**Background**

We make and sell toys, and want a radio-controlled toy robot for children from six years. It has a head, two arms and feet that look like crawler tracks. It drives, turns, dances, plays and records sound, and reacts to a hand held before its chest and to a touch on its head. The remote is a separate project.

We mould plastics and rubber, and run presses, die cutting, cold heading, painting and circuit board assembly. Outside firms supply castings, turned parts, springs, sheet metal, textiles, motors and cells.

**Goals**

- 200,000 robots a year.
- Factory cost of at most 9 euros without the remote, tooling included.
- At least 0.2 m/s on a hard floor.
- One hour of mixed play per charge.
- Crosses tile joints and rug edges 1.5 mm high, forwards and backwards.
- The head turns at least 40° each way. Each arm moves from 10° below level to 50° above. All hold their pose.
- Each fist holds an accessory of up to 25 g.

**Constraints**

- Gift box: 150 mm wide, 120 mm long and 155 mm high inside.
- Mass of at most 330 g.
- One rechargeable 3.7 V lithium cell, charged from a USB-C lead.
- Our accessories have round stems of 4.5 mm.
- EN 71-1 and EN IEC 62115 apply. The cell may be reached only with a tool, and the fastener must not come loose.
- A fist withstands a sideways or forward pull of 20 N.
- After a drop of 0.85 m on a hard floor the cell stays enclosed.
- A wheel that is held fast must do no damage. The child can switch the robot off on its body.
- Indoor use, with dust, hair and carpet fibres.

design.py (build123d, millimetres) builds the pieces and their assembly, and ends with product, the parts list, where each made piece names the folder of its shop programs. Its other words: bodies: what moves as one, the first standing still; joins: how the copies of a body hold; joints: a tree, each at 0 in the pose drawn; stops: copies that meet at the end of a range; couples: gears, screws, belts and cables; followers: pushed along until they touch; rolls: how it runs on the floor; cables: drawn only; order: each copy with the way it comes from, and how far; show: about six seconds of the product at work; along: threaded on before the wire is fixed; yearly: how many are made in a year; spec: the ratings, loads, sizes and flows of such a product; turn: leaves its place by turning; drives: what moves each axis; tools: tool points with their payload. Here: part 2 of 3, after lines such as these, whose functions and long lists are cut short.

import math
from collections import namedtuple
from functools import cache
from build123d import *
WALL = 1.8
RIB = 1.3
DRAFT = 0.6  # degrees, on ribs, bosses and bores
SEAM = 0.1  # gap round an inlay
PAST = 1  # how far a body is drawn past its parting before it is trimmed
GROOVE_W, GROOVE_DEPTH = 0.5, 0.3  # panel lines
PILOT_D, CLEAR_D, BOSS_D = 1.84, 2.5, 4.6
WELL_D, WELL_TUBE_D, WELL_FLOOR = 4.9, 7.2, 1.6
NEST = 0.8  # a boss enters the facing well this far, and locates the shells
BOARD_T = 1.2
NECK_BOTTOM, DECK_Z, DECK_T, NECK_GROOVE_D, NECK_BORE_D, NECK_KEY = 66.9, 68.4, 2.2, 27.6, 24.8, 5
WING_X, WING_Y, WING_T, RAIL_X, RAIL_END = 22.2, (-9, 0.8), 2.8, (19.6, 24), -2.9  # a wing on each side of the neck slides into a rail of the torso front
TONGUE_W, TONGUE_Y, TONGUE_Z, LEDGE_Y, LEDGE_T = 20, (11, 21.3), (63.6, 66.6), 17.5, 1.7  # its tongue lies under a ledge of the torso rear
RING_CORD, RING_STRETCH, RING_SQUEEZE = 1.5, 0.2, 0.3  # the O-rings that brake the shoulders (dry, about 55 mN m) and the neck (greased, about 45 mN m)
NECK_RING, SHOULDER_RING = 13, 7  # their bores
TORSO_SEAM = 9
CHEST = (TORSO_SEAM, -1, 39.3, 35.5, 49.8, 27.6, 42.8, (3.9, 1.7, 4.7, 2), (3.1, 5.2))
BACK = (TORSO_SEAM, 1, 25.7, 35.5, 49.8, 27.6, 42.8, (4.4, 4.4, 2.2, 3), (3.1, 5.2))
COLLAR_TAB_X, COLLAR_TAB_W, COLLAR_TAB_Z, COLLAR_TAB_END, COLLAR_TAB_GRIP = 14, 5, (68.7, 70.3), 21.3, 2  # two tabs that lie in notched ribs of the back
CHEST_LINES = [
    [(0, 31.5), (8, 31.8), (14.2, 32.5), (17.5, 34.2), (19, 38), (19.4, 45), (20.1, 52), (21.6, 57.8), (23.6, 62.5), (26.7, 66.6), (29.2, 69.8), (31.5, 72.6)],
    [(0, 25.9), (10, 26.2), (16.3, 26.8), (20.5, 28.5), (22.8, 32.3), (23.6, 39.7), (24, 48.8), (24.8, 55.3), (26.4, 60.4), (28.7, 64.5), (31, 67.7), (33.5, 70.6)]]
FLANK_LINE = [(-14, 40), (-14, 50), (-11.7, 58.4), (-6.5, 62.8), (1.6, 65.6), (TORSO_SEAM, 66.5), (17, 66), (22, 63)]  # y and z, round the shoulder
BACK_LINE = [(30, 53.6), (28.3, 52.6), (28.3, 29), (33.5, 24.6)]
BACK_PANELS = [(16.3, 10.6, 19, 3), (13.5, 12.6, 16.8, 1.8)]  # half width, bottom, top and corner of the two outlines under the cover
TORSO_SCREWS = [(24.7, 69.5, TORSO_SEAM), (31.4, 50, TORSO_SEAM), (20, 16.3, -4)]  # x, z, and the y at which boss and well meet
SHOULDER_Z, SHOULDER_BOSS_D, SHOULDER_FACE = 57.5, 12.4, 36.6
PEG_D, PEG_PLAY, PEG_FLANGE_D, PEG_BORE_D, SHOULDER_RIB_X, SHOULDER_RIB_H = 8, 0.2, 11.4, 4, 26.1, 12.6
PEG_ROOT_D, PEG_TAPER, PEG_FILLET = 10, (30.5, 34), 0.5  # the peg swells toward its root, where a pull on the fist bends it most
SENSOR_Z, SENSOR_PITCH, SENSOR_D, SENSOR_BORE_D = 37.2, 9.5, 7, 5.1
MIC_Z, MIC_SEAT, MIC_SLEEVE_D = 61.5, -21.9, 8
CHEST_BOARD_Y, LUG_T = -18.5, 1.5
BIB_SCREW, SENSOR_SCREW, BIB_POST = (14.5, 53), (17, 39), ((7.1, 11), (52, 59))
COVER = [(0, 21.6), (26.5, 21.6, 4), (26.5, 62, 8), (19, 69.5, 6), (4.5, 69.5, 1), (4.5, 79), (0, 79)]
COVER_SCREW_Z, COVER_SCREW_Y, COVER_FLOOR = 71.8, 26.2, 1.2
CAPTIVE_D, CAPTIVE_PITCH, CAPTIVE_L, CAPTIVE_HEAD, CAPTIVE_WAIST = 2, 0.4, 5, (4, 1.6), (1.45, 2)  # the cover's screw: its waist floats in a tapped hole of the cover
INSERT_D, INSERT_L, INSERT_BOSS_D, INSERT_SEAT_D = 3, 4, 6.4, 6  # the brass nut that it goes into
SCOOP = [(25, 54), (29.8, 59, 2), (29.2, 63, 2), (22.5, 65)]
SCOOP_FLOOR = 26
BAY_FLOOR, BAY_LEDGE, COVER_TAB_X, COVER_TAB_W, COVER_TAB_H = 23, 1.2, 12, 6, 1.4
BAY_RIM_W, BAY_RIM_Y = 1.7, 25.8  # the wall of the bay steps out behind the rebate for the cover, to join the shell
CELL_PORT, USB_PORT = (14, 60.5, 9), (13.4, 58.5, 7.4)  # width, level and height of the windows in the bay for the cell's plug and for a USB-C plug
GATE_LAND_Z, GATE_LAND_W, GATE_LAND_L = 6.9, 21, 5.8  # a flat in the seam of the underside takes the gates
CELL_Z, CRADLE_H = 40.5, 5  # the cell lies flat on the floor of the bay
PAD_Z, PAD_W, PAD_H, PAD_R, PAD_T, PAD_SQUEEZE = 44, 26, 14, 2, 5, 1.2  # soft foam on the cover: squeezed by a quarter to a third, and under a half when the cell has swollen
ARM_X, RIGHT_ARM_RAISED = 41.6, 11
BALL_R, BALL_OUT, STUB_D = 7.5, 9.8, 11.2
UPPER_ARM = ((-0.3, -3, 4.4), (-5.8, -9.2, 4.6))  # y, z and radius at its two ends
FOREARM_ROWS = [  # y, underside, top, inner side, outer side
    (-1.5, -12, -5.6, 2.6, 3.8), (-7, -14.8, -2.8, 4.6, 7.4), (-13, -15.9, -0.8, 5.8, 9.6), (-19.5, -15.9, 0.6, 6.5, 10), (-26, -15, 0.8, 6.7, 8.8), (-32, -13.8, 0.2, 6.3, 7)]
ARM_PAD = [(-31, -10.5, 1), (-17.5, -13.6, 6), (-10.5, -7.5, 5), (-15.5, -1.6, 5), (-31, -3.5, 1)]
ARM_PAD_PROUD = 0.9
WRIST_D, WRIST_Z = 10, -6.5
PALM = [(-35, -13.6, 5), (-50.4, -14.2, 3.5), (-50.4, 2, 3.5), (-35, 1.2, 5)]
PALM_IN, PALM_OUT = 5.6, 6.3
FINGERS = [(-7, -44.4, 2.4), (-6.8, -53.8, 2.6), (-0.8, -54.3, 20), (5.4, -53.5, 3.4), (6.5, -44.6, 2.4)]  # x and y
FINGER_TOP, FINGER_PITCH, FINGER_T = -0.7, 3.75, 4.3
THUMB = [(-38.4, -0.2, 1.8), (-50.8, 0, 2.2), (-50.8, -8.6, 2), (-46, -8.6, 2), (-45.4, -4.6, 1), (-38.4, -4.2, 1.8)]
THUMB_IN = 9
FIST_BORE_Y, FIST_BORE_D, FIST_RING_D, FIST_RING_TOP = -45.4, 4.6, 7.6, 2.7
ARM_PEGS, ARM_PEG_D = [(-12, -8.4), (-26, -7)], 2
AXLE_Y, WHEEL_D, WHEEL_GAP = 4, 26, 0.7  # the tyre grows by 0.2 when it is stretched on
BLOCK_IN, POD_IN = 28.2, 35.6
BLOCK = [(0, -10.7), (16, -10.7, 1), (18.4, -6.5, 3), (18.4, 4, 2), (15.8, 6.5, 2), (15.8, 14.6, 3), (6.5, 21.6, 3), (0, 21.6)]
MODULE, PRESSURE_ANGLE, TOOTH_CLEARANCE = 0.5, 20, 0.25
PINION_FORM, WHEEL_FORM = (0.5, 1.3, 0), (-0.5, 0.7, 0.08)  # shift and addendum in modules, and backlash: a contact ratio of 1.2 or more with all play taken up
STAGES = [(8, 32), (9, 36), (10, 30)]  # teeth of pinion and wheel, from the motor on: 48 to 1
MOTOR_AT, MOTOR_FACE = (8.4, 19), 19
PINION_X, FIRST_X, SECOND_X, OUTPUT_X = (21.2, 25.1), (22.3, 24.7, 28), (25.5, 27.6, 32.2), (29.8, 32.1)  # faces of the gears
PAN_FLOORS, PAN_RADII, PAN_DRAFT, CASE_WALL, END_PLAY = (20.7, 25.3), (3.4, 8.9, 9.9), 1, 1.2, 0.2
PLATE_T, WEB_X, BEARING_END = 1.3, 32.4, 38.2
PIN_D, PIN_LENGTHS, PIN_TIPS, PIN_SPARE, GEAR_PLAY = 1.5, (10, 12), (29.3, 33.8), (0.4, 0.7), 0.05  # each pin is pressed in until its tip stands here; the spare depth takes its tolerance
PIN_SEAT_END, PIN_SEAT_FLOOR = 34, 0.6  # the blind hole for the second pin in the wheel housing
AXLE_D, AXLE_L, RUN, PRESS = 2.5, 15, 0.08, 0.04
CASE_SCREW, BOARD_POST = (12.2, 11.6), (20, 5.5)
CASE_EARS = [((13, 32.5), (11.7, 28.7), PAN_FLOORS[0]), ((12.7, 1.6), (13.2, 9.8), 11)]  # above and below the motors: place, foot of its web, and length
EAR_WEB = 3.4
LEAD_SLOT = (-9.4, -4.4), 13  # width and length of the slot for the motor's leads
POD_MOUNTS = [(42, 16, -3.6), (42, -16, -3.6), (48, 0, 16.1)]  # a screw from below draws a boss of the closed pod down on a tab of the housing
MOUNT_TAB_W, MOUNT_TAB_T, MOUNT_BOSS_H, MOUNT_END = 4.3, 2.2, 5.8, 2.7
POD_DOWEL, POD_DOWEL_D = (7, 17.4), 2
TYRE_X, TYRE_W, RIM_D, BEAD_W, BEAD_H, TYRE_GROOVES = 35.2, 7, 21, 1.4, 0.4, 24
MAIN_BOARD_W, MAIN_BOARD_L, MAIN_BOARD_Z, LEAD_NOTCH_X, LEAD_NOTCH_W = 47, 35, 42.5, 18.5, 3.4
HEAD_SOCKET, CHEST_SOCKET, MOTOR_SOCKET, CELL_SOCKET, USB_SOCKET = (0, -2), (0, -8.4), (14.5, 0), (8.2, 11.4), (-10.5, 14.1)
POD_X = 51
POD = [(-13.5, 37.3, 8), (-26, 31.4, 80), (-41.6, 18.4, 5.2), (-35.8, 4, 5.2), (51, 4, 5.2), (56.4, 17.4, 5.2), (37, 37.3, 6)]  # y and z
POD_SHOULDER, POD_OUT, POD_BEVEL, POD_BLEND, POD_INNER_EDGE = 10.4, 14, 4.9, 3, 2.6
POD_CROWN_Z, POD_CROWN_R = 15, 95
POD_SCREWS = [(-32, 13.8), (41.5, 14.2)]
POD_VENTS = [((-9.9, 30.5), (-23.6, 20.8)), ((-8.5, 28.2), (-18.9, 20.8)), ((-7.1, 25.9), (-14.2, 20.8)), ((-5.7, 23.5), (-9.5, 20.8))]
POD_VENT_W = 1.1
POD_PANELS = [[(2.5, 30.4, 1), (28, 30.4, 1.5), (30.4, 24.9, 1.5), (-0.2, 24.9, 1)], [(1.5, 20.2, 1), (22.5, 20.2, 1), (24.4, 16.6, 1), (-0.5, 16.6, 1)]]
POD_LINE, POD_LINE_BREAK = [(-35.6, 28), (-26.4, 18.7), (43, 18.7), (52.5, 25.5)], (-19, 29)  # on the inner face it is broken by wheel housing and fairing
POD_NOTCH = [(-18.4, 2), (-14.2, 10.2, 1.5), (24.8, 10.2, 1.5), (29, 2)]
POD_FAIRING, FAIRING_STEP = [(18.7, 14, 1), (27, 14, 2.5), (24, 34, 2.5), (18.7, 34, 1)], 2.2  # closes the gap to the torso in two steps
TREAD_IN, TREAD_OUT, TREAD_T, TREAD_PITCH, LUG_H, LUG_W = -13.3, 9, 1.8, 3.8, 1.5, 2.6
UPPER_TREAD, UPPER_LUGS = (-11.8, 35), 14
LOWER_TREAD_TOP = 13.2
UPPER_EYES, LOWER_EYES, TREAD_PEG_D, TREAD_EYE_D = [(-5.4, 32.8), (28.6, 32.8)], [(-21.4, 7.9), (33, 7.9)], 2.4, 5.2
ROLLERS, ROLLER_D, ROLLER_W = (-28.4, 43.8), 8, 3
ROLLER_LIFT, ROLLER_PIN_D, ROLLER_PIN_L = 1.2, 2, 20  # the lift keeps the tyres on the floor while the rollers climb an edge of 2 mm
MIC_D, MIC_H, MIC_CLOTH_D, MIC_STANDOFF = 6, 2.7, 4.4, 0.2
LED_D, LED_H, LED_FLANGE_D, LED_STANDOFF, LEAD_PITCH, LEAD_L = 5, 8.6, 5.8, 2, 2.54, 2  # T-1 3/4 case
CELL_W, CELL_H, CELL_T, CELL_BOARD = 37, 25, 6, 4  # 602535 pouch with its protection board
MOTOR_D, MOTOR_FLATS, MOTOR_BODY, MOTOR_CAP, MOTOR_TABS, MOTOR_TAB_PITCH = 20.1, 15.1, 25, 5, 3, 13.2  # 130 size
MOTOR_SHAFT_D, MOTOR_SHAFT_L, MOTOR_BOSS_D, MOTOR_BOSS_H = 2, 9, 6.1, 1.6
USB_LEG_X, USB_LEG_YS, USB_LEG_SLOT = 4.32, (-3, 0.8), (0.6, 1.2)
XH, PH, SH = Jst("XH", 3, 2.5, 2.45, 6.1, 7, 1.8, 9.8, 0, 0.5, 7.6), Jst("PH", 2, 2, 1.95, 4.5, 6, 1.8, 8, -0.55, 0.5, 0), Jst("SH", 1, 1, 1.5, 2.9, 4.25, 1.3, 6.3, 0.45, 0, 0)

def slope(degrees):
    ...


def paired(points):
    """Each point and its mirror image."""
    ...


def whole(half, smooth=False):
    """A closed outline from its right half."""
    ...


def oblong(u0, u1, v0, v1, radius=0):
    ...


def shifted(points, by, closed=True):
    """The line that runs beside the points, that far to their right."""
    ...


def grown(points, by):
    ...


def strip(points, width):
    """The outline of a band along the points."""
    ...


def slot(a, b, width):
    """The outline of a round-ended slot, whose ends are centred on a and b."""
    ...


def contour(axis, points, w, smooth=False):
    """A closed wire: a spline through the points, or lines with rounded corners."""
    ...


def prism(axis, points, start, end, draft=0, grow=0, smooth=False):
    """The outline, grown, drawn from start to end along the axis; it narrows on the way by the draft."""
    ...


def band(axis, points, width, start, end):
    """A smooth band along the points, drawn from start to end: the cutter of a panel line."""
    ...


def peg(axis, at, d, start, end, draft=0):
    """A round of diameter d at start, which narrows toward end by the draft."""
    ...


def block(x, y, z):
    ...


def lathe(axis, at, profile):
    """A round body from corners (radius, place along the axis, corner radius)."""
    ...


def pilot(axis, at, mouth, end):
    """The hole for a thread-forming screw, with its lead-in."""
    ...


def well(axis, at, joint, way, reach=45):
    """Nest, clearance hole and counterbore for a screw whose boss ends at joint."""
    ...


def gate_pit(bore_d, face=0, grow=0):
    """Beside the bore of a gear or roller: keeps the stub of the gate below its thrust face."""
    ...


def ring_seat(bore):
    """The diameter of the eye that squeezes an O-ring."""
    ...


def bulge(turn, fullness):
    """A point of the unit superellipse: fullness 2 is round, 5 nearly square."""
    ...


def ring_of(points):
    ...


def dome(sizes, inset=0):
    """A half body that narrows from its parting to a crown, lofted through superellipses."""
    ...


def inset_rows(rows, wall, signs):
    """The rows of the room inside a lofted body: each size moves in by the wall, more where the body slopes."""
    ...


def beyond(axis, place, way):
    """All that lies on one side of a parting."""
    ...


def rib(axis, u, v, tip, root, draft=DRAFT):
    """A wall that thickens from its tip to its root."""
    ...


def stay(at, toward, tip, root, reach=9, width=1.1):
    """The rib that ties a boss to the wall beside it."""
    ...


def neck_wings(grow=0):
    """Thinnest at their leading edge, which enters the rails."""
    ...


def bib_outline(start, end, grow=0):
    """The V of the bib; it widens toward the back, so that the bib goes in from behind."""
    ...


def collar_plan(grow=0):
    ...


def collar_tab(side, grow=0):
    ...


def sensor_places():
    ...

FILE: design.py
@cache
def make_sensor_carrier():
    """Three black tubes that keep the emitters' light from the receiver."""
    x, z = SENSOR_SCREW
    with BuildPart() as carrier:
        add([peg("Y", at, SENSOR_D, -32, CHEST_BOARD_Y - 1, -DRAFT) for at in sensor_places()])
        add([peg("Y", at, SENSOR_D + 1, CHEST_BOARD_Y - LED_STANDOFF - 2.2, CHEST_BOARD_Y - 1, -DRAFT) for at in sensor_places()])
        add(dome(CHEST, -0.15), mode=Mode.INTERSECT)
        add(prism("Y", whole([(0, SENSOR_Z - 4.6), (x - 3, SENSOR_Z - 4.6, 3), (x + 3, z - 2.5, 2), (x + 3, z + 3, 2), (0, z + 3)]), CHEST_BOARD_Y - LUG_T, CHEST_BOARD_Y))
        add([peg("Y", at, SENSOR_BORE_D, -32, CHEST_BOARD_Y + 1, -DRAFT) for at in sensor_places()], mode=Mode.SUBTRACT)
        add([peg("Y", at, LED_FLANGE_D + 0.15, CHEST_BOARD_Y - LED_STANDOFF - 1.2, CHEST_BOARD_Y + 1, -DRAFT) for at in sensor_places()], mode=Mode.SUBTRACT)
        add([peg("Y", at, CLEAR_D, -21, -17) for at in paired([SENSOR_SCREW])], mode=Mode.SUBTRACT)
    return carrier.part


@cache
def make_microphone_sleeve():
    """Seals the microphone to the bib; its back lies on z = 0."""
    height = CHEST_BOARD_Y - MIC_SEAT + 0.2
    with BuildPart() as sleeve:
        Cylinder(MIC_SLEEVE_D / 2, height, align=(Align.CENTER, Align.CENTER, Align.MIN))
        Cylinder(MIC_D / 2 - 0.05, MIC_H + MIC_STANDOFF, align=(Align.CENTER, Align.CENTER, Align.MIN), mode=Mode.SUBTRACT)
        Hole(MIC_CLOTH_D / 2 + 0.1)
    return sleeve.part


def drive_window(side, way, grow=SEAM):
    """The notch for a wheel housing; it opens toward the parting, for draft."""
    floor = prism("Y", oblong(-BLOCK_IN, BLOCK_IN, -10, 50), TORSO_SEAM + way * 25, TORSO_SEAM - way * 25, DRAFT, -grow)
    outline = [(y + AXLE_Y, z + WHEEL_D / 2 + (0.2 if (y, z) == BLOCK[-2][:2] else 0), *r) for y, z, *r in whole(BLOCK)]
    return prism("X", outline, side * (BLOCK_IN - 2), side * 45, 0, grow) - floor


def shoulder_bore(side, grow=0):
    """The seat of an arm's peg, with a lead-in that clears its fillet."""
    neck, root, mouth = PEG_D / 2 + grow, PEG_ROOT_D / 2 + grow, SHOULDER_FACE - PEG_FILLET + 0.1
    return lathe("X", (TORSO_SEAM, SHOULDER_Z), [(r, side * x) for r, x in ((0, SHOULDER_RIB_X - 1), (neck, SHOULDER_RIB_X - 1), (neck, PEG_TAPER[0] - 0.3), (root, PEG_TAPER[1] - 0.3), (root, mouth), (root + 1, mouth + 1), (0, mouth + 1))])


def torso_shell(sizes, posts, lines):
    """What both halves of the torso share: wall, shoulder bearings, windows for the wheel housings, and panel lines."""
    way, shoulder = sizes[1], (TORSO_SEAM, SHOULDER_Z)
    bearings = [rib("Y", (side * SHOULDER_RIB_X, side * (SHOULDER_RIB_X + RING_CORD)), (SHOULDER_Z - SHOULDER_RIB_H / 2, SHOULDER_Z + SHOULDER_RIB_H / 2), TORSO_SEAM - way * PAST, TORSO_SEAM + way * 42) for side in (1, -1)]
    flank = [band("X", FLANK_LINE, GROOVE_W, side * 31.8, side * 40) for side in (1, -1)]
    with BuildPart() as room:
        add(dome(sizes, WALL))
        for feature in (*bearings, *posts):
            add(feature, mode=Mode.SUBTRACT)
    with BuildPart() as shell:
        add(dome(sizes))
        for line in (*lines, *flank):
            add(line - dome(sizes, GROOVE_DEPTH), mode=Mode.SUBTRACT)
        add([lathe("X", shoulder, [(0, side * 32.6), (SHOULDER_BOSS_D / 2 + 0.8, side * 32.6), (SHOULDER_BOSS_D / 2, side * (SHOULDER_FACE - 0.05), 0.4), (0, side * (SHOULDER_FACE + 0.15))]) for side in (1, -1)])
        add(room.part, mode=Mode.SUBTRACT)
        add(block((-GATE_LAND_W / 2, GATE_LAND_W / 2), (TORSO_SEAM - way * PAST, TORSO_SEAM + way * GATE_LAND_L / 2), (GATE_LAND_Z, GATE_LAND_Z + 0.7)))
        add(beyond("Y", TORSO_SEAM, -way), mode=Mode.SUBTRACT)
        add([drive_window(1, way), drive_window(-1, way), shoulder_bore(1), shoulder_bore(-1)], mode=Mode.SUBTRACT)
        add(peg("X", shoulder, ring_seat(SHOULDER_RING), -BLOCK_IN, BLOCK_IN), mode=Mode.SUBTRACT)
    return shell.part


def shoulder_webs(way, *levels):
    """Tie the shoulder bearings to the wall, above (1) or below (-1) the peg."""
    return [rib("Y", (side * (SHOULDER_RIB_X + 0.5), side * 37), (z - 0.55, z + 0.55), TORSO_SEAM + way * PAST, TORSO_SEAM + way * 40)
            for side in (1, -1) for level in levels for z in [SHOULDER_Z + level * (SHOULDER_RIB_H / 2 - 0.6)]]


def toward_wall(x, z):
    return (math.copysign(0.6, x), 0.8) if z > SHOULDER_Z else (math.copysign(1, x), 0) if z > SENSOR_Z else (0, -1)


def chest_screws():
    return paired([BIB_SCREW, SENSOR_SCREW])


@cache
def make_torso_front():
    screws, lug_face = paired(TORSO_SCREWS), CHEST_BOARD_Y - LUG_T
    pan_z, pan_r = WHEEL_D / 2 + gear_axes()[2][1], PAN_RADII[2] + CASE_WALL + 0.25  # the wall is relieved under the gear case
    bosses = [peg("Y", (x, z), BOSS_D - 0.1, y + NEST, -33, -DRAFT) for x, z, y in screws]
    stays = [stay((x, z), toward_wall(x, z), y - 1, -33, 11, 3.8 if abs(x) > BLOCK_IN else 1.1) for x, z, y in screws]
    board_bosses = [peg("Y", at, BOSS_D, lug_face, -33, -DRAFT) for at in chest_screws()]
    rails = [rib("Y", [side * x for x in RAIL_X], (DECK_Z - WING_T - WALL, DECK_Z + WALL - 0.1), RAIL_END, -33) - neck_wings(SEAM) for side in (1, -1)]
    lines = [band("Y", [(-x, z) for x, z in line[:0:-1]] + line, GROOVE_W, -33, TORSO_SEAM + 5) for line in CHEST_LINES]
    with BuildPart() as torso:
        add(torso_shell(CHEST, bosses + stays + board_bosses + rails + shoulder_webs(-1, 1, -1), lines))
        add([prism("X", oblong(AXLE_Y - pan_r, 30, pan_z - pan_r, pan_z + pan_r, pan_r - 1), side * PAN_FLOORS[1], side * (BLOCK_IN + 0.5)) for side in (1, -1)], mode=Mode.SUBTRACT)
        add([peg("Y", (x, z), BOSS_D - 0.2, y - 0.5, y + NEST) for x, z, y in screws if y == TORSO_SEAM])
        add([pilot("Y", (x, z), y + NEST, y - (9 if z > SHOULDER_Z else 12)) for x, z, y in screws], mode=Mode.SUBTRACT)
        add([pilot("Y", at, lug_face, lug_face - 5.8) for at in chest_screws()], mode=Mode.SUBTRACT)
        add(bib_outline(-33, TORSO_SEAM + 1, SEAM), mode=Mode.SUBTRACT)
        add([peg("Y", at, SENSOR_D + 0.25, -32, -24, -DRAFT) for at in sensor_places()], mode=Mode.SUBTRACT)
    return torso.part


def cover_outline(start, end, grow):
    """Widens toward the back."""
    return prism("Y", whole(COVER), start, end, -DRAFT, grow + (start - 30) * slope(DRAFT))


def bay_outline(start, grow):
    return prism("Y", whole([*COVER[:3], (COVER[3][0], COVER[3][1] - 1.4, 6), (0, COVER[3][1] - 1.4)]), start, 40, -DRAFT, grow - BAY_LEDGE)


def cover_tab(x, grow=0):
    return prism("Y", oblong(x - COVER_TAB_W / 2 - grow, x + COVER_TAB_W / 2 + grow, COVER[0][1] - COVER_TAB_H - 2 * grow, COVER[0][1] + 2.2), BAY_FLOOR - 2, 40, DRAFT if grow else -DRAFT)


def insert_seat(grow=0):
    """The end of the insert's boss, which stands whole in the rebate; the cover is relieved over it."""
    return peg("Y", (0, COVER_SCREW_Z), INSERT_SEAT_D + 2 * grow, COVER_SCREW_Y - COVER_FLOOR, BAY_FLOOR - PAST, -DRAFT)


def scoop(side, grow=0):
    return prism("Y", [(side * x, *rest) for x, *rest in SCOOP], SCOOP_FLOOR - grow, 40, -5, grow)


def ports():
    return [prism("Y", oblong(at[0] - w / 2, at[0] + w / 2, z - h / 2, z + h / 2, 1.5), BAY_FLOOR - 3, BAY_FLOOR + 0.5) for at, (w, z, h) in ((CELL_SOCKET, CELL_PORT), (USB_SOCKET, USB_PORT))]


@cache
def make_torso_rear():
    screws, cover_screw = paired(TORSO_SCREWS), (0, COVER_SCREW_Z)
    tubes = [peg("Y", (x, z), WELL_TUBE_D, TORSO_SEAM - PAST, 40, -DRAFT) for x, z, y in screws]
    stays = [stay((x, z), toward_wall(x, z), TORSO_SEAM + 1, 40, 11) for x, z, y in screws]
    stays += [stay((x, z), (-x / abs(x), 0), TORSO_SEAM + 0.5, 40, abs(x) - SHOULDER_RIB_X - 0.4, 5) for x, z, y in screws if abs(x) > BLOCK_IN]
    bay = [cover_outline(BAY_FLOOR - 1.4, 40, 0.5), scoop(1, 1.2), scoop(-1, 1.2), peg("Y", cover_screw, INSERT_BOSS_D, BAY_FLOOR - 2.8, 30)]
    rim = cover_outline(BAY_FLOOR - 1.4, 40, BAY_RIM_W) - rib("Y", (-40, 40), (0, COVER_SCREW_Z), BAY_RIM_Y, TORSO_SEAM)
    ledge = rib("Y", (-TONGUE_W / 2 - 1, TONGUE_W / 2 + 1), (DECK_Z - LEDGE_T, DECK_Z - 0.05), LEDGE_Y, BAY_FLOOR - 0.5)
    holders = [rib("Y", (x - WALL / 2, x + WALL / 2), (COLLAR_TAB_Z[0] - 2, 80), COLLAR_TAB_END - COLLAR_TAB_GRIP, 40) - collar_tab(side, SEAM) for side in (1, -1) for x in [side * COLLAR_TAB_X]]
    lines = [prism("Y", strip([(side * x, z) for x, z in BACK_LINE], GROOVE_W), 15, 40) for side in (1, -1)]
    lines += [prism("Y", panel, 15, 40) - prism("Y", panel, 14, 41, 0, -GROOVE_W) for x, *rest in BACK_PANELS for panel in [oblong(-x, x, *rest)]]
    cradle = prism("Y", oblong(-CELL_W / 2, CELL_W / 2, CELL_Z - CELL_H / 2, CELL_Z + CELL_H / 2, 0.5), BAY_FLOOR + CRADLE_H, BAY_FLOOR - 1, -DRAFT, 1.7) - prism(
        "Y", oblong(-CELL_W / 2, CELL_W / 2, CELL_Z - CELL_H / 2, CELL_Z + CELL_H / 2, 0.5), BAY_FLOOR + CRADLE_H + 1, BAY_FLOOR - 2, DRAFT, 0.6)
    cradle -= block((1, CELL_W), (BAY_FLOOR - 2, BAY_FLOOR + CRADLE_H + 1), (CELL_Z + CELL_H / 2 - 1, CELL_Z + CELL_H))  # the leads leave here
    with BuildPart() as torso:
        add(torso_shell(BACK, tubes + stays + bay + holders + [rim, ledge] + shoulder_webs(1, 1), lines))
        add([peg("Y", (x, z), WELL_TUBE_D - 0.1 - 2 * (TORSO_SEAM - y) * slope(DRAFT), y, TORSO_SEAM + 0.5, -DRAFT) for x, z, y in screws if y < TORSO_SEAM])
        add(cover_outline(BAY_FLOOR, 40, SEAM) - dome(BACK, WALL + 0.15) - insert_seat(), mode=Mode.SUBTRACT)
        add([bay_outline(BAY_FLOOR, 0), scoop(1), scoop(-1), *ports()], mode=Mode.SUBTRACT)
        add(peg("Y", cover_screw, WELL_TUBE_D - 0.2, COVER_SCREW_Y - COVER_FLOOR, 40, -1), mode=Mode.SUBTRACT)
        add([cover_tab(x, 0.2) & dome(BACK, WALL - 0.1) for x in (COVER_TAB_X, -COVER_TAB_X)], mode=Mode.SUBTRACT)
        add(cradle)
        add([well("Y", (x, z), y + NEST, 1) for x, z, y in screws], mode=Mode.SUBTRACT)
        add(peg("Y", cover_screw, INSERT_D - PRESS, COVER_SCREW_Y, BAY_FLOOR - 3), mode=Mode.SUBTRACT)
        add(collar_plan(SEAM) & beyond("Z", DECK_Z, 1), mode=Mode.SUBTRACT)
    return torso.part


@cache
def make_back_cover():
    at = (0, COVER_SCREW_Z)
    with BuildPart() as cover:
        add(dome(BACK))
        add(dome(BACK, WALL) - peg("Y", at, WELL_TUBE_D - 0.5, COVER_SCREW_Y - COVER_FLOOR, 40, -1), mode=Mode.SUBTRACT)
        add(cover_outline(BAY_FLOOR + SEAM, 40, 0), mode=Mode.INTERSECT)
        for x in (COVER_TAB_X, -COVER_TAB_X):
            tab = (cover_tab(x) & dome(BACK, WALL / 2)) - dome(BACK, WALL + 1.4)
            add(tab - ((cover_tab(x, 1) & beyond("Z", COVER[0][1] + 0.05, -1)) - dome(BACK, WALL + 0.2)))
        add([peg("Y", at, WELL_D - 0.2, COVER_SCREW_Y, 40, -DRAFT), peg("Y", at, CAPTIVE_D, 20, 40), insert_seat(SEAM)], mode=Mode.SUBTRACT)
    return cover.part


@cache
def make_cell_pad():
    with BuildPart() as pad:
        with BuildSketch():
            RectangleRounded(PAD_W, PAD_H, PAD_R)
        extrude(amount=PAD_T)
    return pad.part


# ---- Arms
@cache
def forearm(inset=0, outer=0):
    rings = []
    for k, (y, low, high, inner, out) in enumerate(inset_rows(FOREARM_ROWS, inset, (-1, 1, 1, 1))):
        units = [bulge(j * math.pi / 10, 2.15) for j in range(20)]
        rings.append(ring_of([Vector(u * (out + outer * min(1, 1.7 - k / 3.6) if u > 0 else inner), y, (high + low) / 2 + v * (high - low + outer * 0.6) / 2) for u, v in units]))
    return Solid.make_loft(rings)


def upper_arm(inset=0):
    (y0, z0, r0), (y1, z1, r1) = UPPER_ARM
    way = Vector(0, y1 - y0, z1 - z0)
    return Solid.make_cone(r0 - inset, r1 - inset, way.length, Plane((0, y0, z0), x_dir=(1, 0, 0), z_dir=way))


def shoulder_ball(inset=0):
    """Ball, stub, and the flanged peg that turns in the torso."""
    face, rib_x, r = SHOULDER_FACE + 0.15 - ARM_X, SHOULDER_RIB_X - 0.15 - ARM_X, BALL_R - inset
    stem, root, groove = (PEG_D - PEG_PLAY) / 2, (PEG_ROOT_D - PEG_PLAY) / 2, (SHOULDER_RING + RING_STRETCH) / 2
    ball = [(0, BALL_OUT - inset), (r - 0.25, BALL_OUT - inset, r - 0.7), (r, -0.6, 0.6 if inset else 4)]
    if inset:
        return lathe("X", (0, 0), [*ball, (PEG_BORE_D / 2 + 0.15 + WALL - inset, -2.6 - (WALL - inset)), (PEG_BORE_D / 2 + WALL - inset, rib_x - 2), (0, rib_x - 2)])
    return lathe("X", (0, 0), [*ball, (STUB_D / 2 + 0.5, -3.2), (STUB_D / 2 + 0.1, -3.4), (STUB_D / 2, face), (root, face, PEG_FILLET), (root, PEG_TAPER[1] - ARM_X), (stem, PEG_TAPER[0] - ARM_X),
                               (stem, rib_x + RING_CORD + 0.7), (groove, rib_x + RING_CORD + 0.4), (groove, rib_x), (PEG_FLANGE_D / 2, rib_x), (PEG_FLANGE_D / 2, rib_x - 1.4, 0.4), (0, rib_x - 1.4)])


def arm_rooms(side, grow=0):
    """The hollows of the outer (1) or inner (-1) half of the left arm."""
    depth, inset = PALM_IN - WALL + grow, WALL - grow
    pockets = [prism("X", oblong(*y, -11.6, -0.8, 0.8), -side * PAST, side * depth, 2, grow) for y in ((PALM[1][0] - 0.5, FIST_BORE_Y - 3.4), (FIST_BORE_Y + 3.7, PALM[0][0] - 2))]
    hollow = forearm(inset) & prism("X", oblong(FOREARM_ROWS[-1][0] + inset, FOREARM_ROWS[1][0] + 1 + grow, -30, 10), -side * 12, side * 12, 1, 0.2)
    return [shoulder_ball(inset), upper_arm(inset + 0.3), hollow, peg("Y", (0, WRIST_Z), WRIST_D - 2 * inset - 0.6, PALM[0][0] - 3.4, FOREARM_ROWS[-1][0] + 3.5), *pockets]

@cache
def arm_half(side):
    with BuildPart() as fingers:
        for k in range(4):
            with BuildPart(mode=Mode.PRIVATE) as finger:
                add(prism("Z", FINGERS, FINGER_TOP - k * FINGER_PITCH - FINGER_T / 2, FINGER_TOP - k * FINGER_PITCH + FINGER_T / 2))
                fillet(finger.edges().filter_by(Axis.Z, reverse=True), FINGER_T / 2 - 0.1)
            add(finger.part)
    with BuildPart() as palm:
        add(prism("X", PALM, -side * PAST, side * (PALM_OUT if side > 0 else PALM_IN), 3, 0.3))
        fillet(palm.faces().sort_by(Axis.X)[-(side > 0)].edges(), 3)
    with BuildPart() as arm:
        add(shoulder_ball())
        for part in (upper_arm(), forearm(), peg("Y", (0, WRIST_Z), WRIST_D, PALM[0][0] - 2.4, FOREARM_ROWS[-1][0] + 1.5), palm.part, fingers.part, peg("Z", (0, FIST_BORE_Y), FIST_RING_D, 0, FIST_RING_TOP, 10)):
            add(part)
        if side > 0:
            add(forearm(0, ARM_PAD_PROUD) & prism("X", ARM_PAD, 2, 14, 3))
        else:
            with BuildPart(mode=Mode.PRIVATE) as thumb:
                add(prism("X", THUMB, -3, -THUMB_IN, 2))
                fillet(thumb.faces().sort_by(Axis.X)[0].edges(), 1.4)
            add(thumb.part)
        for room in arm_rooms(side):
            add(room - [peg("X", at, BOSS_D - 0.4, -side * 2, side * 12, -DRAFT) for at in ARM_PEGS], mode=Mode.SUBTRACT)
        add([beyond("X", 0, -side), peg("Z", (0, FIST_BORE_Y), FIST_BORE_D, -20, 5)], mode=Mode.SUBTRACT)
        if side > 0:
            add([peg("X", at, ARM_PEG_D + 0.14, -1, 4, 1) for at in ARM_PEGS], mode=Mode.SUBTRACT)
        else:
            add([lathe("X", at, [(0, -1), (ARM_PEG_D / 2, -1), (ARM_PEG_D / 2, 2.2), (ARM_PEG_D / 2 - 0.3, 2.5), (0, 2.5)]) for at in ARM_PEGS])
    return arm.part


def mirrored(part):
    with BuildPart() as other:
        add(part)
        mirror(about=Plane.YZ, mode=Mode.REPLACE)
    return other.part


def make_left_arm_outer():
    return arm_half(1)


def make_left_arm_inner():
    return arm_half(-1)


def make_right_arm_outer():
    return mirrored(arm_half(1))


def make_right_arm_inner():
    return mirrored(arm_half(-1))


# ---- Pods
@cache
def pod_body(side, inset=0):
    """The outer (1) or inner (-1) half of the left pod, solid."""
    lean = lambda x: -inset - x * slope(1)
    with BuildPart() as body:
        if side > 0:
            levels = [(-PAST - inset, lean(-PAST - inset)), (POD_SHOULDER - inset / 2, lean(POD_SHOULDER - inset / 2)), (POD_OUT + 0.2 - inset, -POD_BEVEL - inset / 4)]
            add(Solid.make_loft([contour("X", grown(POD, by), x) for x, by in levels], ruled=True))
            fillet([e for e in body.edges() if abs(e.bounding_box().min.X - levels[1][0]) + e.bounding_box().size.X < 0.01], POD_BLEND - inset)
            add(peg("Y", (POD_OUT - POD_CROWN_R, POD_CROWN_Z), 2 * (POD_CROWN_R - inset), -60, 70), mode=Mode.INTERSECT)
        else:
            add(prism("X", POD, PAST + inset, POD_IN - POD_X + inset, 1, lean(-PAST - inset)))
            fillet(body.faces().sort_by(Axis.X)[0].edges(), POD_INNER_EDGE - inset)
    return body.part


def tread_windows(side, grow=0):
    end = (TREAD_OUT if side > 0 else TREAD_IN) + side * (SEAM + grow)
    return [prism("X", oblong(UPPER_TREAD[0], UPPER_TREAD[1], POD[0][1] - 3, 45), end, -side * 3, -DRAFT, SEAM + grow),
            prism("X", [(-50, -2), (65, -2), (65, LOWER_TREAD_TOP), (50, LOWER_TREAD_TOP), (47, 7), (-32, 7), (-36, LOWER_TREAD_TOP), (-50, LOWER_TREAD_TOP)], end, -side * 3, -DRAFT, SEAM + grow)]


def wheel_arch():
    return peg("X", (0, WHEEL_D / 2), WHEEL_D + 2 * WHEEL_GAP, POD_IN - POD_X - 2, TREAD_IN + 1)


def pod_vents(grow=0):
    return [prism("X", slot(a, b, POD_VENT_W), POD_OUT - 5, POD_OUT + 1, 0, grow) for a, b in POD_VENTS]


def fairing(inset=0):
    face, torso = POD_IN - POD_X, Pos(-POD_X, -AXLE_Y, 0) * dome(BACK, -0.2 - inset)
    steps = [prism("X", POD_FAIRING, face + 1 + 2 * inset, face - k * FAIRING_STEP + inset, 2, -inset - 0.8 * (k - 1)) for k in (1, 2)[:1 if inset else 2]]
    return Part(steps[:1]) + steps[1:] - torso


def mount_places():
    """Seen from the left pod: x and y of each screw from below, and the level at which boss and tab meet."""
    return [(x - POD_X, y, z + WHEEL_D / 2) for x, y, z in POD_MOUNTS]


def mount_bar(at, root, width, height, lead_in=0):
    """A boss above the level of a mount or, with a negative height, a tab below it. The face on that level is flat, and the others are drafted."""
    x, y, level = at
    sections = []
    for place, less in ((root, 0), (x + MOUNT_END - lead_in, 0), (x + MOUNT_END, lead_in))[:3 if lead_in else 2]:
        more = (x - place) * slope(DRAFT)
        heights = sorted((level, level + height + math.copysign(1, height) * more))
        sections.append(contour("X", grown(oblong(y - width / 2 - more, y + width / 2 + more, *heights), -less), place))
    return Solid.make_loft(sections, ruled=True)


def mount_slot(y, level):
    """Lets a tab through the wall of the pod; it opens into the wheel arch."""
    half = MOUNT_TAB_W / 2 + 0.25
    return block((POD_IN - POD_X - 1, TREAD_IN + 1), (y - half - 2 * (y > 0), y + half + 2 * (y < 0)), (level - MOUNT_TAB_T - (0.3 if y else 1), level))


def mount_wells(grow=0):
    """The holes in the lower tread through which those screws go in."""
    return [peg("Z", (x, y), WELL_D + 0.1 + 2 * grow, POD[3][1] + TREAD_T, -20, -DRAFT) for x, y, _ in mount_places()]


@cache
def pod_half(side):
    far = side * 18
    edge = TREAD_OUT if side > 0 else TREAD_IN
    with BuildPart() as room:
        add(pod_body(side, WALL))
        add([peg("X", at, BOSS_D - 0.1 if side > 0 else WELL_TUBE_D, -side * 3, far, -DRAFT) for at in POD_SCREWS], mode=Mode.SUBTRACT)
        add([peg("X", at, TREAD_PEG_D + 1.4, edge + side * SEAM, far, -DRAFT) for at in UPPER_EYES + LOWER_EYES], mode=Mode.SUBTRACT)
        if side > 0:
            add(prism("X", POD_NOTCH, TREAD_OUT + SEAM, far, -DRAFT, 1.2), mode=Mode.SUBTRACT)
    with BuildPart() as pod:
        add(pod_body(side))
        for line in [POD_LINE] if side > 0 else [[*POD_LINE[:2], (POD_LINE_BREAK[0], POD_LINE[1][1])], [(POD_LINE_BREAK[1], POD_LINE[2][1]), *POD_LINE[2:]]]:
            add(prism("X", strip(line, GROOVE_W), -side * 3, far) - pod_body(side, GROOVE_DEPTH), mode=Mode.SUBTRACT)
        if side < 0:
            add(fairing())
            add(fairing(1.4), mode=Mode.SUBTRACT)
        add(room.part, mode=Mode.SUBTRACT)
        add([beyond("X", 0, -side), *tread_windows(side)], mode=Mode.SUBTRACT)
        add([lathe("X", at, [(0, edge - side * 5), (TREAD_PEG_D / 2 - 0.3, edge - side * 5), (TREAD_PEG_D / 2 - 0.05, edge - side * 4.6), (TREAD_PEG_D / 2, edge + side * 0.6), (0, edge + side * 0.6)])
             for at in UPPER_EYES + LOWER_EYES])
        if side > 0:
            add([peg("X", at, BOSS_D - 0.2, 0.5, -NEST) for at in POD_SCREWS])
            add([pilot("X", at, -NEST, 10) for at in POD_SCREWS], mode=Mode.SUBTRACT)
            add([prism("X", panel, POD_OUT - 4, far) - pod_body(side, GROOVE_DEPTH + 0.1) for panel in POD_PANELS], mode=Mode.SUBTRACT)
            add([prism("X", POD_NOTCH, TREAD_OUT - 1, far, -1), *pod_vents()], mode=Mode.SUBTRACT)
        else:
            add([well("X", at, -NEST, -1, 20) for at in POD_SCREWS] + [wheel_arch()], mode=Mode.SUBTRACT)
            add([mount_slot(y, z) for _, y, z in mount_places()], mode=Mode.SUBTRACT)
            add([mount_bar(at, POD_IN - POD_X + WALL / 2, BOSS_D, MOUNT_BOSS_H) for at in mount_places()])
            add([pilot("Z", (x, y), z, z + MOUNT_BOSS_H + 0.5) for x, y, z in mount_places()], mode=Mode.SUBTRACT)
            add([peg("X", (y, z + WHEEL_D / 2), POD_DOWEL_D + 0.1, far, POD_IN - POD_X + WALL + 0.5) for y, z in paired([POD_DOWEL])], mode=Mode.SUBTRACT)
    return pod.part


def make_left_pod_outer():
    return pod_half(1)


def make_left_pod_inner():
    return pod_half(-1)


def make_right_pod_outer():
    return mirrored(pod_half(1))


def make_right_pod_inner():
    return mirrored(pod_half(-1))


def across_tread(points):
    return prism("X", points, TREAD_OUT, TREAD_IN, DRAFT)


def lug(y, z, angle, height=LUG_H, width=LUG_W):
    """A rib of the tread, standing at y, z and pointing at the angle."""
    c, s = math.cos(math.radians(angle)), math.sin(math.radians(angle))
    return across_tread([(y + up * c - side * s, z + up * s + side * c, r) for side, up, r in ((-width / 2 - 0.2, -0.7, 0), (-width / 2 + 0.5, height, 0.7), (width / 2 - 0.5, height, 0.7), (width / 2 + 0.2, -0.7, 0))])


def eye_bore(at, grow=0):
    r = TREAD_PEG_D / 2 + 0.05 + grow
    return lathe("X", at, [(0, TREAD_IN - 1), (r + 0.05, TREAD_IN - 1), (r - 0.05, -2), (r + 0.05, TREAD_OUT + 1), (0, TREAD_OUT + 1)])


@cache
def make_upper_tread():
    top, (front, rear) = POD[0][1], UPPER_TREAD
    pitch = (rear - front - LUG_W - 0.6) / (UPPER_LUGS - 1)
    with BuildPart() as tread:
        add(across_tread(oblong(front, rear, top - TREAD_T - 0.3, top - 0.2)))
        add([lug(front + LUG_W / 2 + 0.3 + k * pitch, top - 0.2, 90, LUG_H - 0.4) for k in range(UPPER_LUGS)])
        add([across_tread(oblong(y - TREAD_EYE_D / 2, y + TREAD_EYE_D / 2, z - TREAD_EYE_D / 2, top - 0.6, 2)) for y, z in UPPER_EYES])
        add([eye_bore(at) for at in UPPER_EYES], mode=Mode.SUBTRACT)
    return tread.part


def roller_slot(y, grow=0):
    return prism("Z", oblong(-ROLLER_W / 2, ROLLER_W / 2, y - ROLLER_D / 2 - 0.15, y + ROLLER_D / 2 + 0.15), ROLLER_D + ROLLER_LIFT + 0.3, -20, -DRAFT, 0.2 + grow)


@cache
def lower_tread():
    """Of the left pod: it wraps from the nose, under the pod, to the tail."""
    nose, toe, heel, tail = grown(POD, 0.3)[2:6]
    at_top = lambda low, high: (low[0] + (high[0] - low[0]) * (LOWER_TREAD_TOP - 0.2 - low[1]) / (high[1] - low[1]), LOWER_TREAD_TOP - 0.2)
    path = [at_top(toe, nose), toe, heel, at_top(heel, tail)]
    outline, hub = path + shifted(path, -TREAD_T, False)[::-1], ROLLER_D / 2 + ROLLER_LIFT
    outline[4], outline[7] = (outline[4][0] + 0.3, path[3][1]), (outline[7][0] - 0.3, path[0][1])
    sole = Wire(contour("X", path, 0).edges().filter_by(lambda e: e.center().Z < LOWER_TREAD_TOP - 1))
    count = round(sole.length / TREAD_PITCH)
    with BuildPart() as tread:
        add(across_tread(outline))
        for k in range(count + 1):
            place = (LUG_W / 2 + 0.3 + k * (sole.length - LUG_W - 0.6) / count) / sole.length
            here, way = sole.position_at(place), sole.tangent_at(place)
            way = way if way.Y > 0 else -way
            add(lug(here.Y, here.Z, math.degrees(math.atan2(way.Z, way.Y)) - 90, LUG_H * min(1, max(0.55, 1.6 - here.Z / 10))))
        add([across_tread(oblong(y - TREAD_EYE_D / 2, y + TREAD_EYE_D / 2, toe[1] + 0.8, z + TREAD_EYE_D / 2, 2)) for y, z in LOWER_EYES])
        add([peg("X", (y, hub), ROLLER_PIN_D + 2.8, TREAD_OUT, TREAD_IN, DRAFT) for y in ROLLERS])
        add(prism("X", oblong(POD_NOTCH[0][0] + 1, POD_NOTCH[-1][0] - 1, toe[1] + 0.8, POD_NOTCH[1][1] + 0.8, 1), TREAD_OUT, TREAD_OUT - 1.3))
        add([eye_bore(at) for at in LOWER_EYES] + [roller_slot(y) for y in ROLLERS], mode=Mode.SUBTRACT)
        add([peg("X", (y, hub), ROLLER_PIN_D + RUN / 2, math.copysign(ROLLER_W / 2, end), end, -DRAFT) for y in ROLLERS for end in (TREAD_OUT + 1, TREAD_IN - 1)], mode=Mode.SUBTRACT)
        add([wheel_notch(), *mount_wells()], mode=Mode.SUBTRACT)
    return tread.part


def wheel_notch(grow=0):
    return prism("X", oblong(-WHEEL_D / 2 + 0.6, WHEEL_D / 2 - 0.6, -2, 9), TYRE_X + TYRE_W + 2.4 - POD_X + grow, TREAD_IN - 1, -1, grow)


def make_left_lower_tread():
    return lower_tread()


def make_right_lower_tread():
    return mirrored(lower_tread())


@cache
def make_roller():
    with BuildPart() as roller:
        add(lathe("Z", (0, 0), [(ROLLER_PIN_D / 2 + RUN, -ROLLER_W / 2), (ROLLER_D / 2, -ROLLER_W / 2, 1.2), (ROLLER_D / 2, ROLLER_W / 2, 1.2), (ROLLER_PIN_D / 2 + RUN, ROLLER_W / 2)]))
        add(gate_pit(ROLLER_PIN_D, -ROLLER_W / 2), mode=Mode.SUBTRACT)
    return roller.part


# ---- Drive
UP, DOWN = (Align.CENTER, Align.CENTER, Align.MIN), (Align.CENTER, Align.CENTER, Align.MAX)


def gear_axes():
    """Motor, first pin, second pin and axle. The first pin lies one centre distance from each of its neighbours."""
    first, second, third = [MODULE * sum(stage) / 2 for stage in STAGES]
    across = math.dist(MOTOR_AT, (0, third))
    turn = math.atan2(MOTOR_AT[1] - third, MOTOR_AT[0]) + math.acos((second ** 2 + across ** 2 - first ** 2) / (2 * second * across))
    return [MOTOR_AT, (second * math.cos(turn), third + second * math.sin(turn)), (0, third), (0, 0)]


def gear_turns():
    """The angle of each of the four gears at which its teeth lie in the gaps of the one before."""
    axes, turns = gear_axes(), [0]
    for (pinion, wheel), a, b in zip(STAGES, axes, axes[1:]):
        way = math.degrees(math.atan2(b[1] - a[1], b[0] - a[0]))
        turns.append(way + 180 - (180 - (way - turns[-1]) * pinion) / wheel)
    return turns


def teeth(count, form, start, end):
    """Involute teeth about z; one points along x."""
    (shift, addendum, backlash), depth = form, MODULE * (PINION_FORM[1] + WHEEL_FORM[1] + TOOTH_CLEARANCE)
    r, pressure = MODULE * count / 2, math.radians(PRESSURE_ANGLE)
    base, tip = r * math.cos(pressure), r + MODULE * addendum
    root = tip - depth
    low = max(base, root + 0.1)

    def point(k, side, radius):
        roll = math.acos(min(base / radius, 1))
        half = (math.pi / 2 + 2 * shift * math.tan(pressure) - backlash / MODULE) / count + math.tan(pressure) - pressure - math.tan(roll) + roll
        turn = 2 * math.pi * k / count + side * half
        return Vector(radius * math.cos(turn), radius * math.sin(turn), start)

    edges = []
    for k in range(count):
        flank = lambda side: Edge.make_three_point_arc(*[point(k, side, radius) for radius in (low, low + 0.4 * (tip - low), tip)])
        gap = 2 * math.pi * (k + 0.5) / count
        edges += [flank(-1), Edge.make_line(point(k, -1, tip), point(k, 1, tip)), flank(1),
                  Edge.make_three_point_arc(point(k, 1, low), (root * math.cos(gap), root * math.sin(gap), start), point(k + 1, -1, low))]
    return Solid.extrude(Face(Wire(edges)), (0, 0, end - start))


def bore(d, start, end, lead_in=0.15):
    """A hole along z with a lead-in at each end."""
    r = d / 2
    return lathe("Z", (0, 0), [(0, start), (r + lead_in, start), (r, start + lead_in), (r, end - lead_in), (r + lead_in, end), (0, end)])


def web_recess(count, top):
    """Cores a wheel out between hub and rim."""
    hub, rim = 3.3, MODULE * count / 2 - 2
    return lathe("Z", (0, 0), [(hub - 0.1, top), (hub + 0.1, top - 1, 0.3), (rim - 0.1, top - 1, 0.3), (rim + 0.1, top)])


@cache
def make_pinion():
    length = PINION_X[1] - PINION_X[0]
    with BuildPart() as pinion:
        add(teeth(STAGES[0][0], PINION_FORM, 0, length))
        add(bore(MOTOR_SHAFT_D - PRESS, 0, length, 0.1), mode=Mode.SUBTRACT)
    return pinion.part


def compound_gear(stage, faces, plain=0):
    """Wheel and pinion in one; the pinion may be plain for a length, where it meshes with nothing."""
    wheel, length = faces[1] - faces[0], faces[2] - faces[0]
    with BuildPart() as gear:
        add(teeth(STAGES[stage][1], WHEEL_FORM, 0, wheel))
        add(web_recess(STAGES[stage][1], wheel), mode=Mode.SUBTRACT)
        add(teeth(STAGES[stage + 1][0], PINION_FORM, wheel, length))
        if plain:
            add(peg("Z", (0, 0), MODULE * (STAGES[stage + 1][0] + 2 * PINION_FORM[1]) + 0.06, wheel, wheel + plain))
        add(bore(PIN_D + 2 * GEAR_PLAY, 0, length), mode=Mode.SUBTRACT)
    return gear.part


@cache
def make_first_gear():
    return compound_gear(0, FIRST_X)


@cache
def make_second_gear():
    with BuildPart() as gear:
        add(compound_gear(1, SECOND_X, BLOCK_IN + PLATE_T - END_PLAY - SEAM - SECOND_X[1]))
        add(gate_pit(PIN_D), mode=Mode.SUBTRACT)
    return gear.part


@cache
def make_output_gear():
    width = OUTPUT_X[1] - OUTPUT_X[0]
    with BuildPart() as gear:
        add(teeth(STAGES[2][1], WHEEL_FORM, 0, width))
        add([web_recess(STAGES[2][1], width), bore(AXLE_D - PRESS, 0, width), gate_pit(AXLE_D)], mode=Mode.SUBTRACT)
    return gear.part


def motor_outline(side, grow, start, end, draft):
    """Round with two flats; the round takes more draft than the flats."""
    y, z = side * MOTOR_AT[0], MOTOR_AT[1]
    return peg("X", (y, z), MOTOR_D + 2.4 * grow, start, end, draft * 1.4) & prism("X", oblong(y - MOTOR_FLATS / 2, y + MOTOR_FLATS / 2, z - MOTOR_D, z + MOTOR_D), start, end, draft, grow)


def motor_shells(end=0, grow=0):
    return motor_outline(1, CASE_WALL + 0.35 + grow, PAN_FLOORS[1] - 0.5, end, DRAFT) + motor_outline(-1, CASE_WALL + 0.35 + grow, PAN_FLOORS[1] - 0.5, end, DRAFT)


def pan(which, grow, start, end, draft=0):
    """The round room of the pinion (0), first gear (1) or second gear (2)."""
    return peg("X", gear_axes()[which], 2 * (PAN_RADII[which] + grow), start, end, draft)


def pin_floors():
    """Where the holes for the two gear pins end in the gear case."""
    return [tip - length - spare for tip, length, spare in zip(PIN_TIPS, PIN_LENGTHS, PIN_SPARE)]


def case_ears():
    """Of one half: the bosses that take screws, and the tubes through which its own screws go."""
    return [at for at, _, _ in CASE_EARS], [(-y, z) for (y, z), _, _ in CASE_EARS]


@cache
def make_gear_case():
    """Holds the front of its own motor and the tail of the other; two of them face each other."""
    floor, step = PAN_FLOORS
    first, second = gear_axes()[1:3]
    post_x, floors = BOARD_POST[0], pin_floors()
    upper, lower = [pan(k, CASE_WALL + 0.15, MOTOR_FACE, BLOCK_IN, PAN_DRAFT) for k in (0, 1)], pan(2, CASE_WALL + 0.15, MOTOR_FACE, BLOCK_IN, PAN_DRAFT)
    pockets = [motor_outline(side, -0.04, step, -PAST, -DRAFT) for side in (1, -1)]
    with BuildPart() as coring:
        add(pockets)
        add(beyond("X", MOTOR_FACE, 1) - (pan(2, 0, 0, step - CASE_WALL, DRAFT) - [pan(k, CASE_WALL + 0.2, MOTOR_FACE, BLOCK_IN, -PAN_DRAFT) for k in (0, 1)]), mode=Mode.SUBTRACT)
        add([rib("X", (-MOTOR_AT[0] + side * (MOTOR_FLATS / 2 - 2), -MOTOR_AT[0] + side * (MOTOR_FLATS / 2 + 1)), (MOTOR_AT[1] - RIB / 2, MOTOR_AT[1] + RIB / 2), MOTOR_BODY - MOTOR_FACE + 0.05, floor) for side in (1, -1)], mode=Mode.SUBTRACT)
        add(peg("X", first, 4, floors[0] - CASE_WALL, floor), mode=Mode.SUBTRACT)
    with BuildPart() as case:
        add(motor_shells() & (beyond("X", floor, -1) + lower))
        for part in (*upper, lower & beyond("X", step - CASE_WALL, 1), peg("X", second, 4, step - 0.5, floors[1] - CASE_WALL, DRAFT)):
            add(part)
        add([peg("X", at, BOSS_D, floor - 0.5, BLOCK_IN, DRAFT) for at in paired([CASE_SCREW])])
        for (y, z), foot, end in CASE_EARS:
            add([peg("X", (y, z), BOSS_D - 0.1 + 2 * (end + NEST) * slope(1), end, -NEST, 1), peg("X", (-y, z), WELL_TUBE_D - 0.2 + 2 * end * slope(1), end, 0, 1)])
            if z > MOTOR_AT[1]:
                add(prism("X", strip([(y, z), foot], EAR_WEB), floor, 0, DRAFT))
            else:
                gusset = prism("Y", [(-1, z), (end, z), (end, z + WELL_TUBE_D / 2), (floor, foot[1] + 0.5), (-1, foot[1] + 0.5)], -20, 20)
                add([prism("X", strip([(side * y, z), (side * foot[0], foot[1])], EAR_WEB), floor - 0.5, 0, DRAFT) & gusset for side in (1, -1)])
        add([peg("Z", (post_x, y), BOSS_D + 0.2, MOTOR_AT[1] + MOTOR_D / 2 - 0.5, MAIN_BOARD_Z, DRAFT) for y in (BOARD_POST[1], -BOARD_POST[1])])
        add(coring.part, mode=Mode.SUBTRACT)
        add([pan(0, 0, floor, BLOCK_IN + 1, -PAN_DRAFT), pan(1, 0, floor, BLOCK_IN + 1, -PAN_DRAFT), pan(2, 0, step, BLOCK_IN + 1, -PAN_DRAFT)], mode=Mode.SUBTRACT)
        add(peg("X", first, 4, floor - 0.5, FIRST_X[0] - END_PLAY))
        add([peg("X", at, PIN_D - PRESS / 2, x, BLOCK_IN) for at, x in zip((first, second), floors)] + [peg("X", MOTOR_AT, MOTOR_BOSS_D + 0.1, MOTOR_FACE - 1, floor + 1)], mode=Mode.SUBTRACT)
        add([peg("X", at, PIN_D + 0.5, mouth + 0.1, mouth - 0.8, 20) for at, mouth in ((first, FIRST_X[0] - END_PLAY), (second, step))], mode=Mode.SUBTRACT)  # lead-ins for the pins
        add([pilot("X", at, BLOCK_IN, floor + 0.5) for at in paired([CASE_SCREW])], mode=Mode.SUBTRACT)
        for (y, z), _, end in CASE_EARS:
            add([pilot("X", (y, z), -NEST, 10), peg("X", (y, z), CLEAR_D, 9.5, end + 1, -DRAFT), well("X", (-y, z), NEST, 1, end)], mode=Mode.SUBTRACT)
        add([pilot("Z", (post_x, y), MAIN_BOARD_Z, MAIN_BOARD_Z - 10) for y in (BOARD_POST[1], -BOARD_POST[1])], mode=Mode.SUBTRACT)
        add(lead_slot(), mode=Mode.SUBTRACT)
    return case.part


def lead_slot():
    return prism("X", oblong(*LEAD_SLOT[0], MOTOR_AT[1] + 6, MOTOR_AT[1] + 13), LEAD_SLOT[1], -PAST, -DRAFT)


@cache
def make_gear_plate():
    """The lid of the gear case and the inner wall of the wheel housing."""
    _, first, second, axle = gear_axes()
    with BuildPart() as plate:
        with BuildSketch(Plane.YZ.offset(BLOCK_IN)):
            add(Face(contour("Z", grown(whole(BLOCK), -0.05), 0)))
            for at, r in zip(gear_axes(), PAN_RADII):
                with Locations(at):
                    Circle(r + CASE_WALL)
            for at, d in ((first, PIN_D + 0.04), (second, 2 * PAN_RADII[0]), (axle, AXLE_D + 2 * RUN), (MOTOR_AT, MOTOR_SHAFT_D + 0.6), *[(at, BOSS_D + 0.1) for at in paired([CASE_SCREW])]):
                with Locations(at):
                    Circle(d / 2, mode=Mode.SUBTRACT)
        extrude(amount=PLATE_T)
    return plate.part


def wheel_room(grow=0):
    return peg("X", (0, 0), WHEEL_D + 2 * (WHEEL_GAP + grow), WEB_X + CASE_WALL - grow, POD_IN + 3)


@cache
def make_wheel_housing():
    inner, web, second = BLOCK_IN + PLATE_T, WEB_X + CASE_WALL, gear_axes()[2]
    with BuildPart() as rooms:
        add([prism("X", whole(BLOCK), *span, 0, -CASE_WALL - 0.05) for span in ((WEB_X, inner - 1), (web, POD_IN + 1))])
        add([peg("X", at, POD_DOWEL_D + 1.3, WEB_X + 0.5, POD_IN + 2, 1) for at in paired([POD_DOWEL])], mode=Mode.SUBTRACT)
        add([prism("X", strip([(y, z), (y + math.copysign(BOSS_D, y), z)], BOSS_D - 0.6), inner - 2, WEB_X + 0.5) for y, z in paired([CASE_SCREW])], mode=Mode.SUBTRACT)
    with BuildPart() as housing:
        add(prism("X", whole(BLOCK), POD_IN, inner, DRAFT))
        add([rooms.part, wheel_room()], mode=Mode.SUBTRACT)
        add([peg("X", at, BOSS_D + 0.06, WEB_X + 0.5, BLOCK_IN, DRAFT) for at in paired([CASE_SCREW])] + [peg("X", (0, 0), AXLE_D + 2.8, WEB_X + 0.5, BEARING_END, 1)])
        add([lathe("X", at, [(0, POD_IN - 1), (POD_DOWEL_D / 2 + 0.02, POD_IN - 1), (POD_DOWEL_D / 2 - 0.02, POD_IN + WALL - 0.3), (POD_DOWEL_D / 2 - 0.3, POD_IN + WALL), (0, POD_IN + WALL)]) for at in paired([POD_DOWEL])])
        add([mount_bar(at, WEB_X + 0.5, MOUNT_TAB_W, -MOUNT_TAB_T, 0.4) for at in POD_MOUNTS] + [peg("X", second, 4, WEB_X + 0.5, PIN_SEAT_END + PIN_SEAT_FLOOR, 5)])
        add(rib("X", (-RIB, RIB), (POD_MOUNTS[2][2] - 0.5, BLOCK[-1][1] - 0.5), POD_IN - 0.1, WEB_X + 0.5))  # ties the upper tab to the rim
        add([peg("X", at, CLEAR_D - 0.1, POD_IN, BLOCK_IN - 1, -1) for at in paired([CASE_SCREW])] + [peg("Z", (x, y), CLEAR_D, z + 1, z - MOUNT_TAB_T - 1) for x, y, z in POD_MOUNTS], mode=Mode.SUBTRACT)
        add([peg("X", (0, 0), AXLE_D + 1.5 * RUN, BEARING_END, inner, -DRAFT), peg("X", second, PIN_D + 0.04, inner, PIN_SEAT_END), peg("X", second, PIN_D + 0.64, WEB_X - 0.1, WEB_X + 0.25, 45)], mode=Mode.SUBTRACT)
    return housing.part


def rod(d, length, lead_in):
    with BuildPart() as pin:
        Cylinder(d / 2, length, align=UP)
        chamfer(pin.edges().filter_by(GeomType.CIRCLE), lead_in)
    return pin.part


@cache
def make_axle():
    """Knurled under the output gear and under the hub."""
    return rod(AXLE_D, AXLE_L, 0.25)


def tyre_seat(grow=0):
    """The outline of the rim with its bead; the wheel's middle plane is z = 0."""
    r, half = RIM_D / 2 + grow, TYRE_W / 2
    return [(r - 0.06, -half), (r, -BEAD_W / 2 - BEAD_H), (r + BEAD_H, -BEAD_W / 2), (r + BEAD_H, BEAD_W / 2), (r, BEAD_W / 2 + BEAD_H), (r - 0.06, half)]


@cache
def make_hub():
    middle, rim = TYRE_X + TYRE_W / 2, RIM_D / 2 - CASE_WALL
    web, end, boss = BEARING_END + 0.3 - middle, BLOCK_IN + SEAM + AXLE_L - middle, AXLE_D / 2 + 1.3
    with BuildPart() as hub:
        add(lathe("Z", (0, 0), [(0, web), (rim - 0.05, web, 0.4), (rim + 0.05, -TYRE_W / 2), *tyre_seat(), (rim, TYRE_W / 2), (rim - 0.05, web + CASE_WALL, 0.4), (boss + 0.05, web + CASE_WALL, 0.4), (boss - 0.05, end), (0, end)]))
        add(bore(AXLE_D - PRESS, web, end, 0.25), mode=Mode.SUBTRACT)
    return hub.part


@cache
def make_tyre():
    with BuildPart() as tyre:
        add(lathe("Z", (0, 0), [*tyre_seat(-0.3), (WHEEL_D / 2, TYRE_W / 2, 1.2), (WHEEL_D / 2, -TYRE_W / 2, 1.2)]))
        with PolarLocations(WHEEL_D / 2, TYRE_GROOVES, 180 / TYRE_GROOVES):
            Box(1, 0.8, TYRE_W + 1, mode=Mode.SUBTRACT)
    return tyre.part


# ---- Boards
def row(at, ways, along=(1, 0), pitch=PH.pitch):
    """The pins of a socket, or a row of wire holes."""
    return [(at[0] + along[0] * step, at[1] + along[1] * step) for k in range(ways) for step in [(k - (ways - 1) / 2) * pitch]]


def leads(at, ways=2):
    return row(at, ways, pitch=LEAD_PITCH)


def sensor_leads():
    """Of the right emitter, the receiver and the left emitter."""
    return [leads(at, ways) for at, ways in zip(sensor_places(), (2, 3, 2))]


def usb_legs():
    return paired([(USB_LEG_X, y) for y in USB_LEG_YS])


def board(outline, *holes, slots=()):
    with BuildPart() as bare:
        with BuildSketch():
            add(Face(contour("Z", outline, 0)))
            for d, places in holes:
                with Locations(*places):
                    Circle(d / 2, mode=Mode.SUBTRACT)
            for at in slots:
                with Locations(at):
                    SlotOverall(*USB_LEG_SLOT[::-1], rotation=90, mode=Mode.SUBTRACT)
        extrude(amount=BOARD_T, dir=(0, 0, 1))
    return bare.part


def main_board_outline():
    x, y, notch = MAIN_BOARD_W / 2, MAIN_BOARD_L / 2, LEAD_NOTCH_W / 2
    return whole([(0, -y), (x, -y, 2), (x, -notch, 0.5), (LEAD_NOTCH_X, -notch, 1), (LEAD_NOTCH_X, notch, 1), (x, notch, 0.5), (x, y, 2), (0, y)])


def board_posts():
    return paired([BOARD_POST, (BOARD_POST[0], -BOARD_POST[1])])
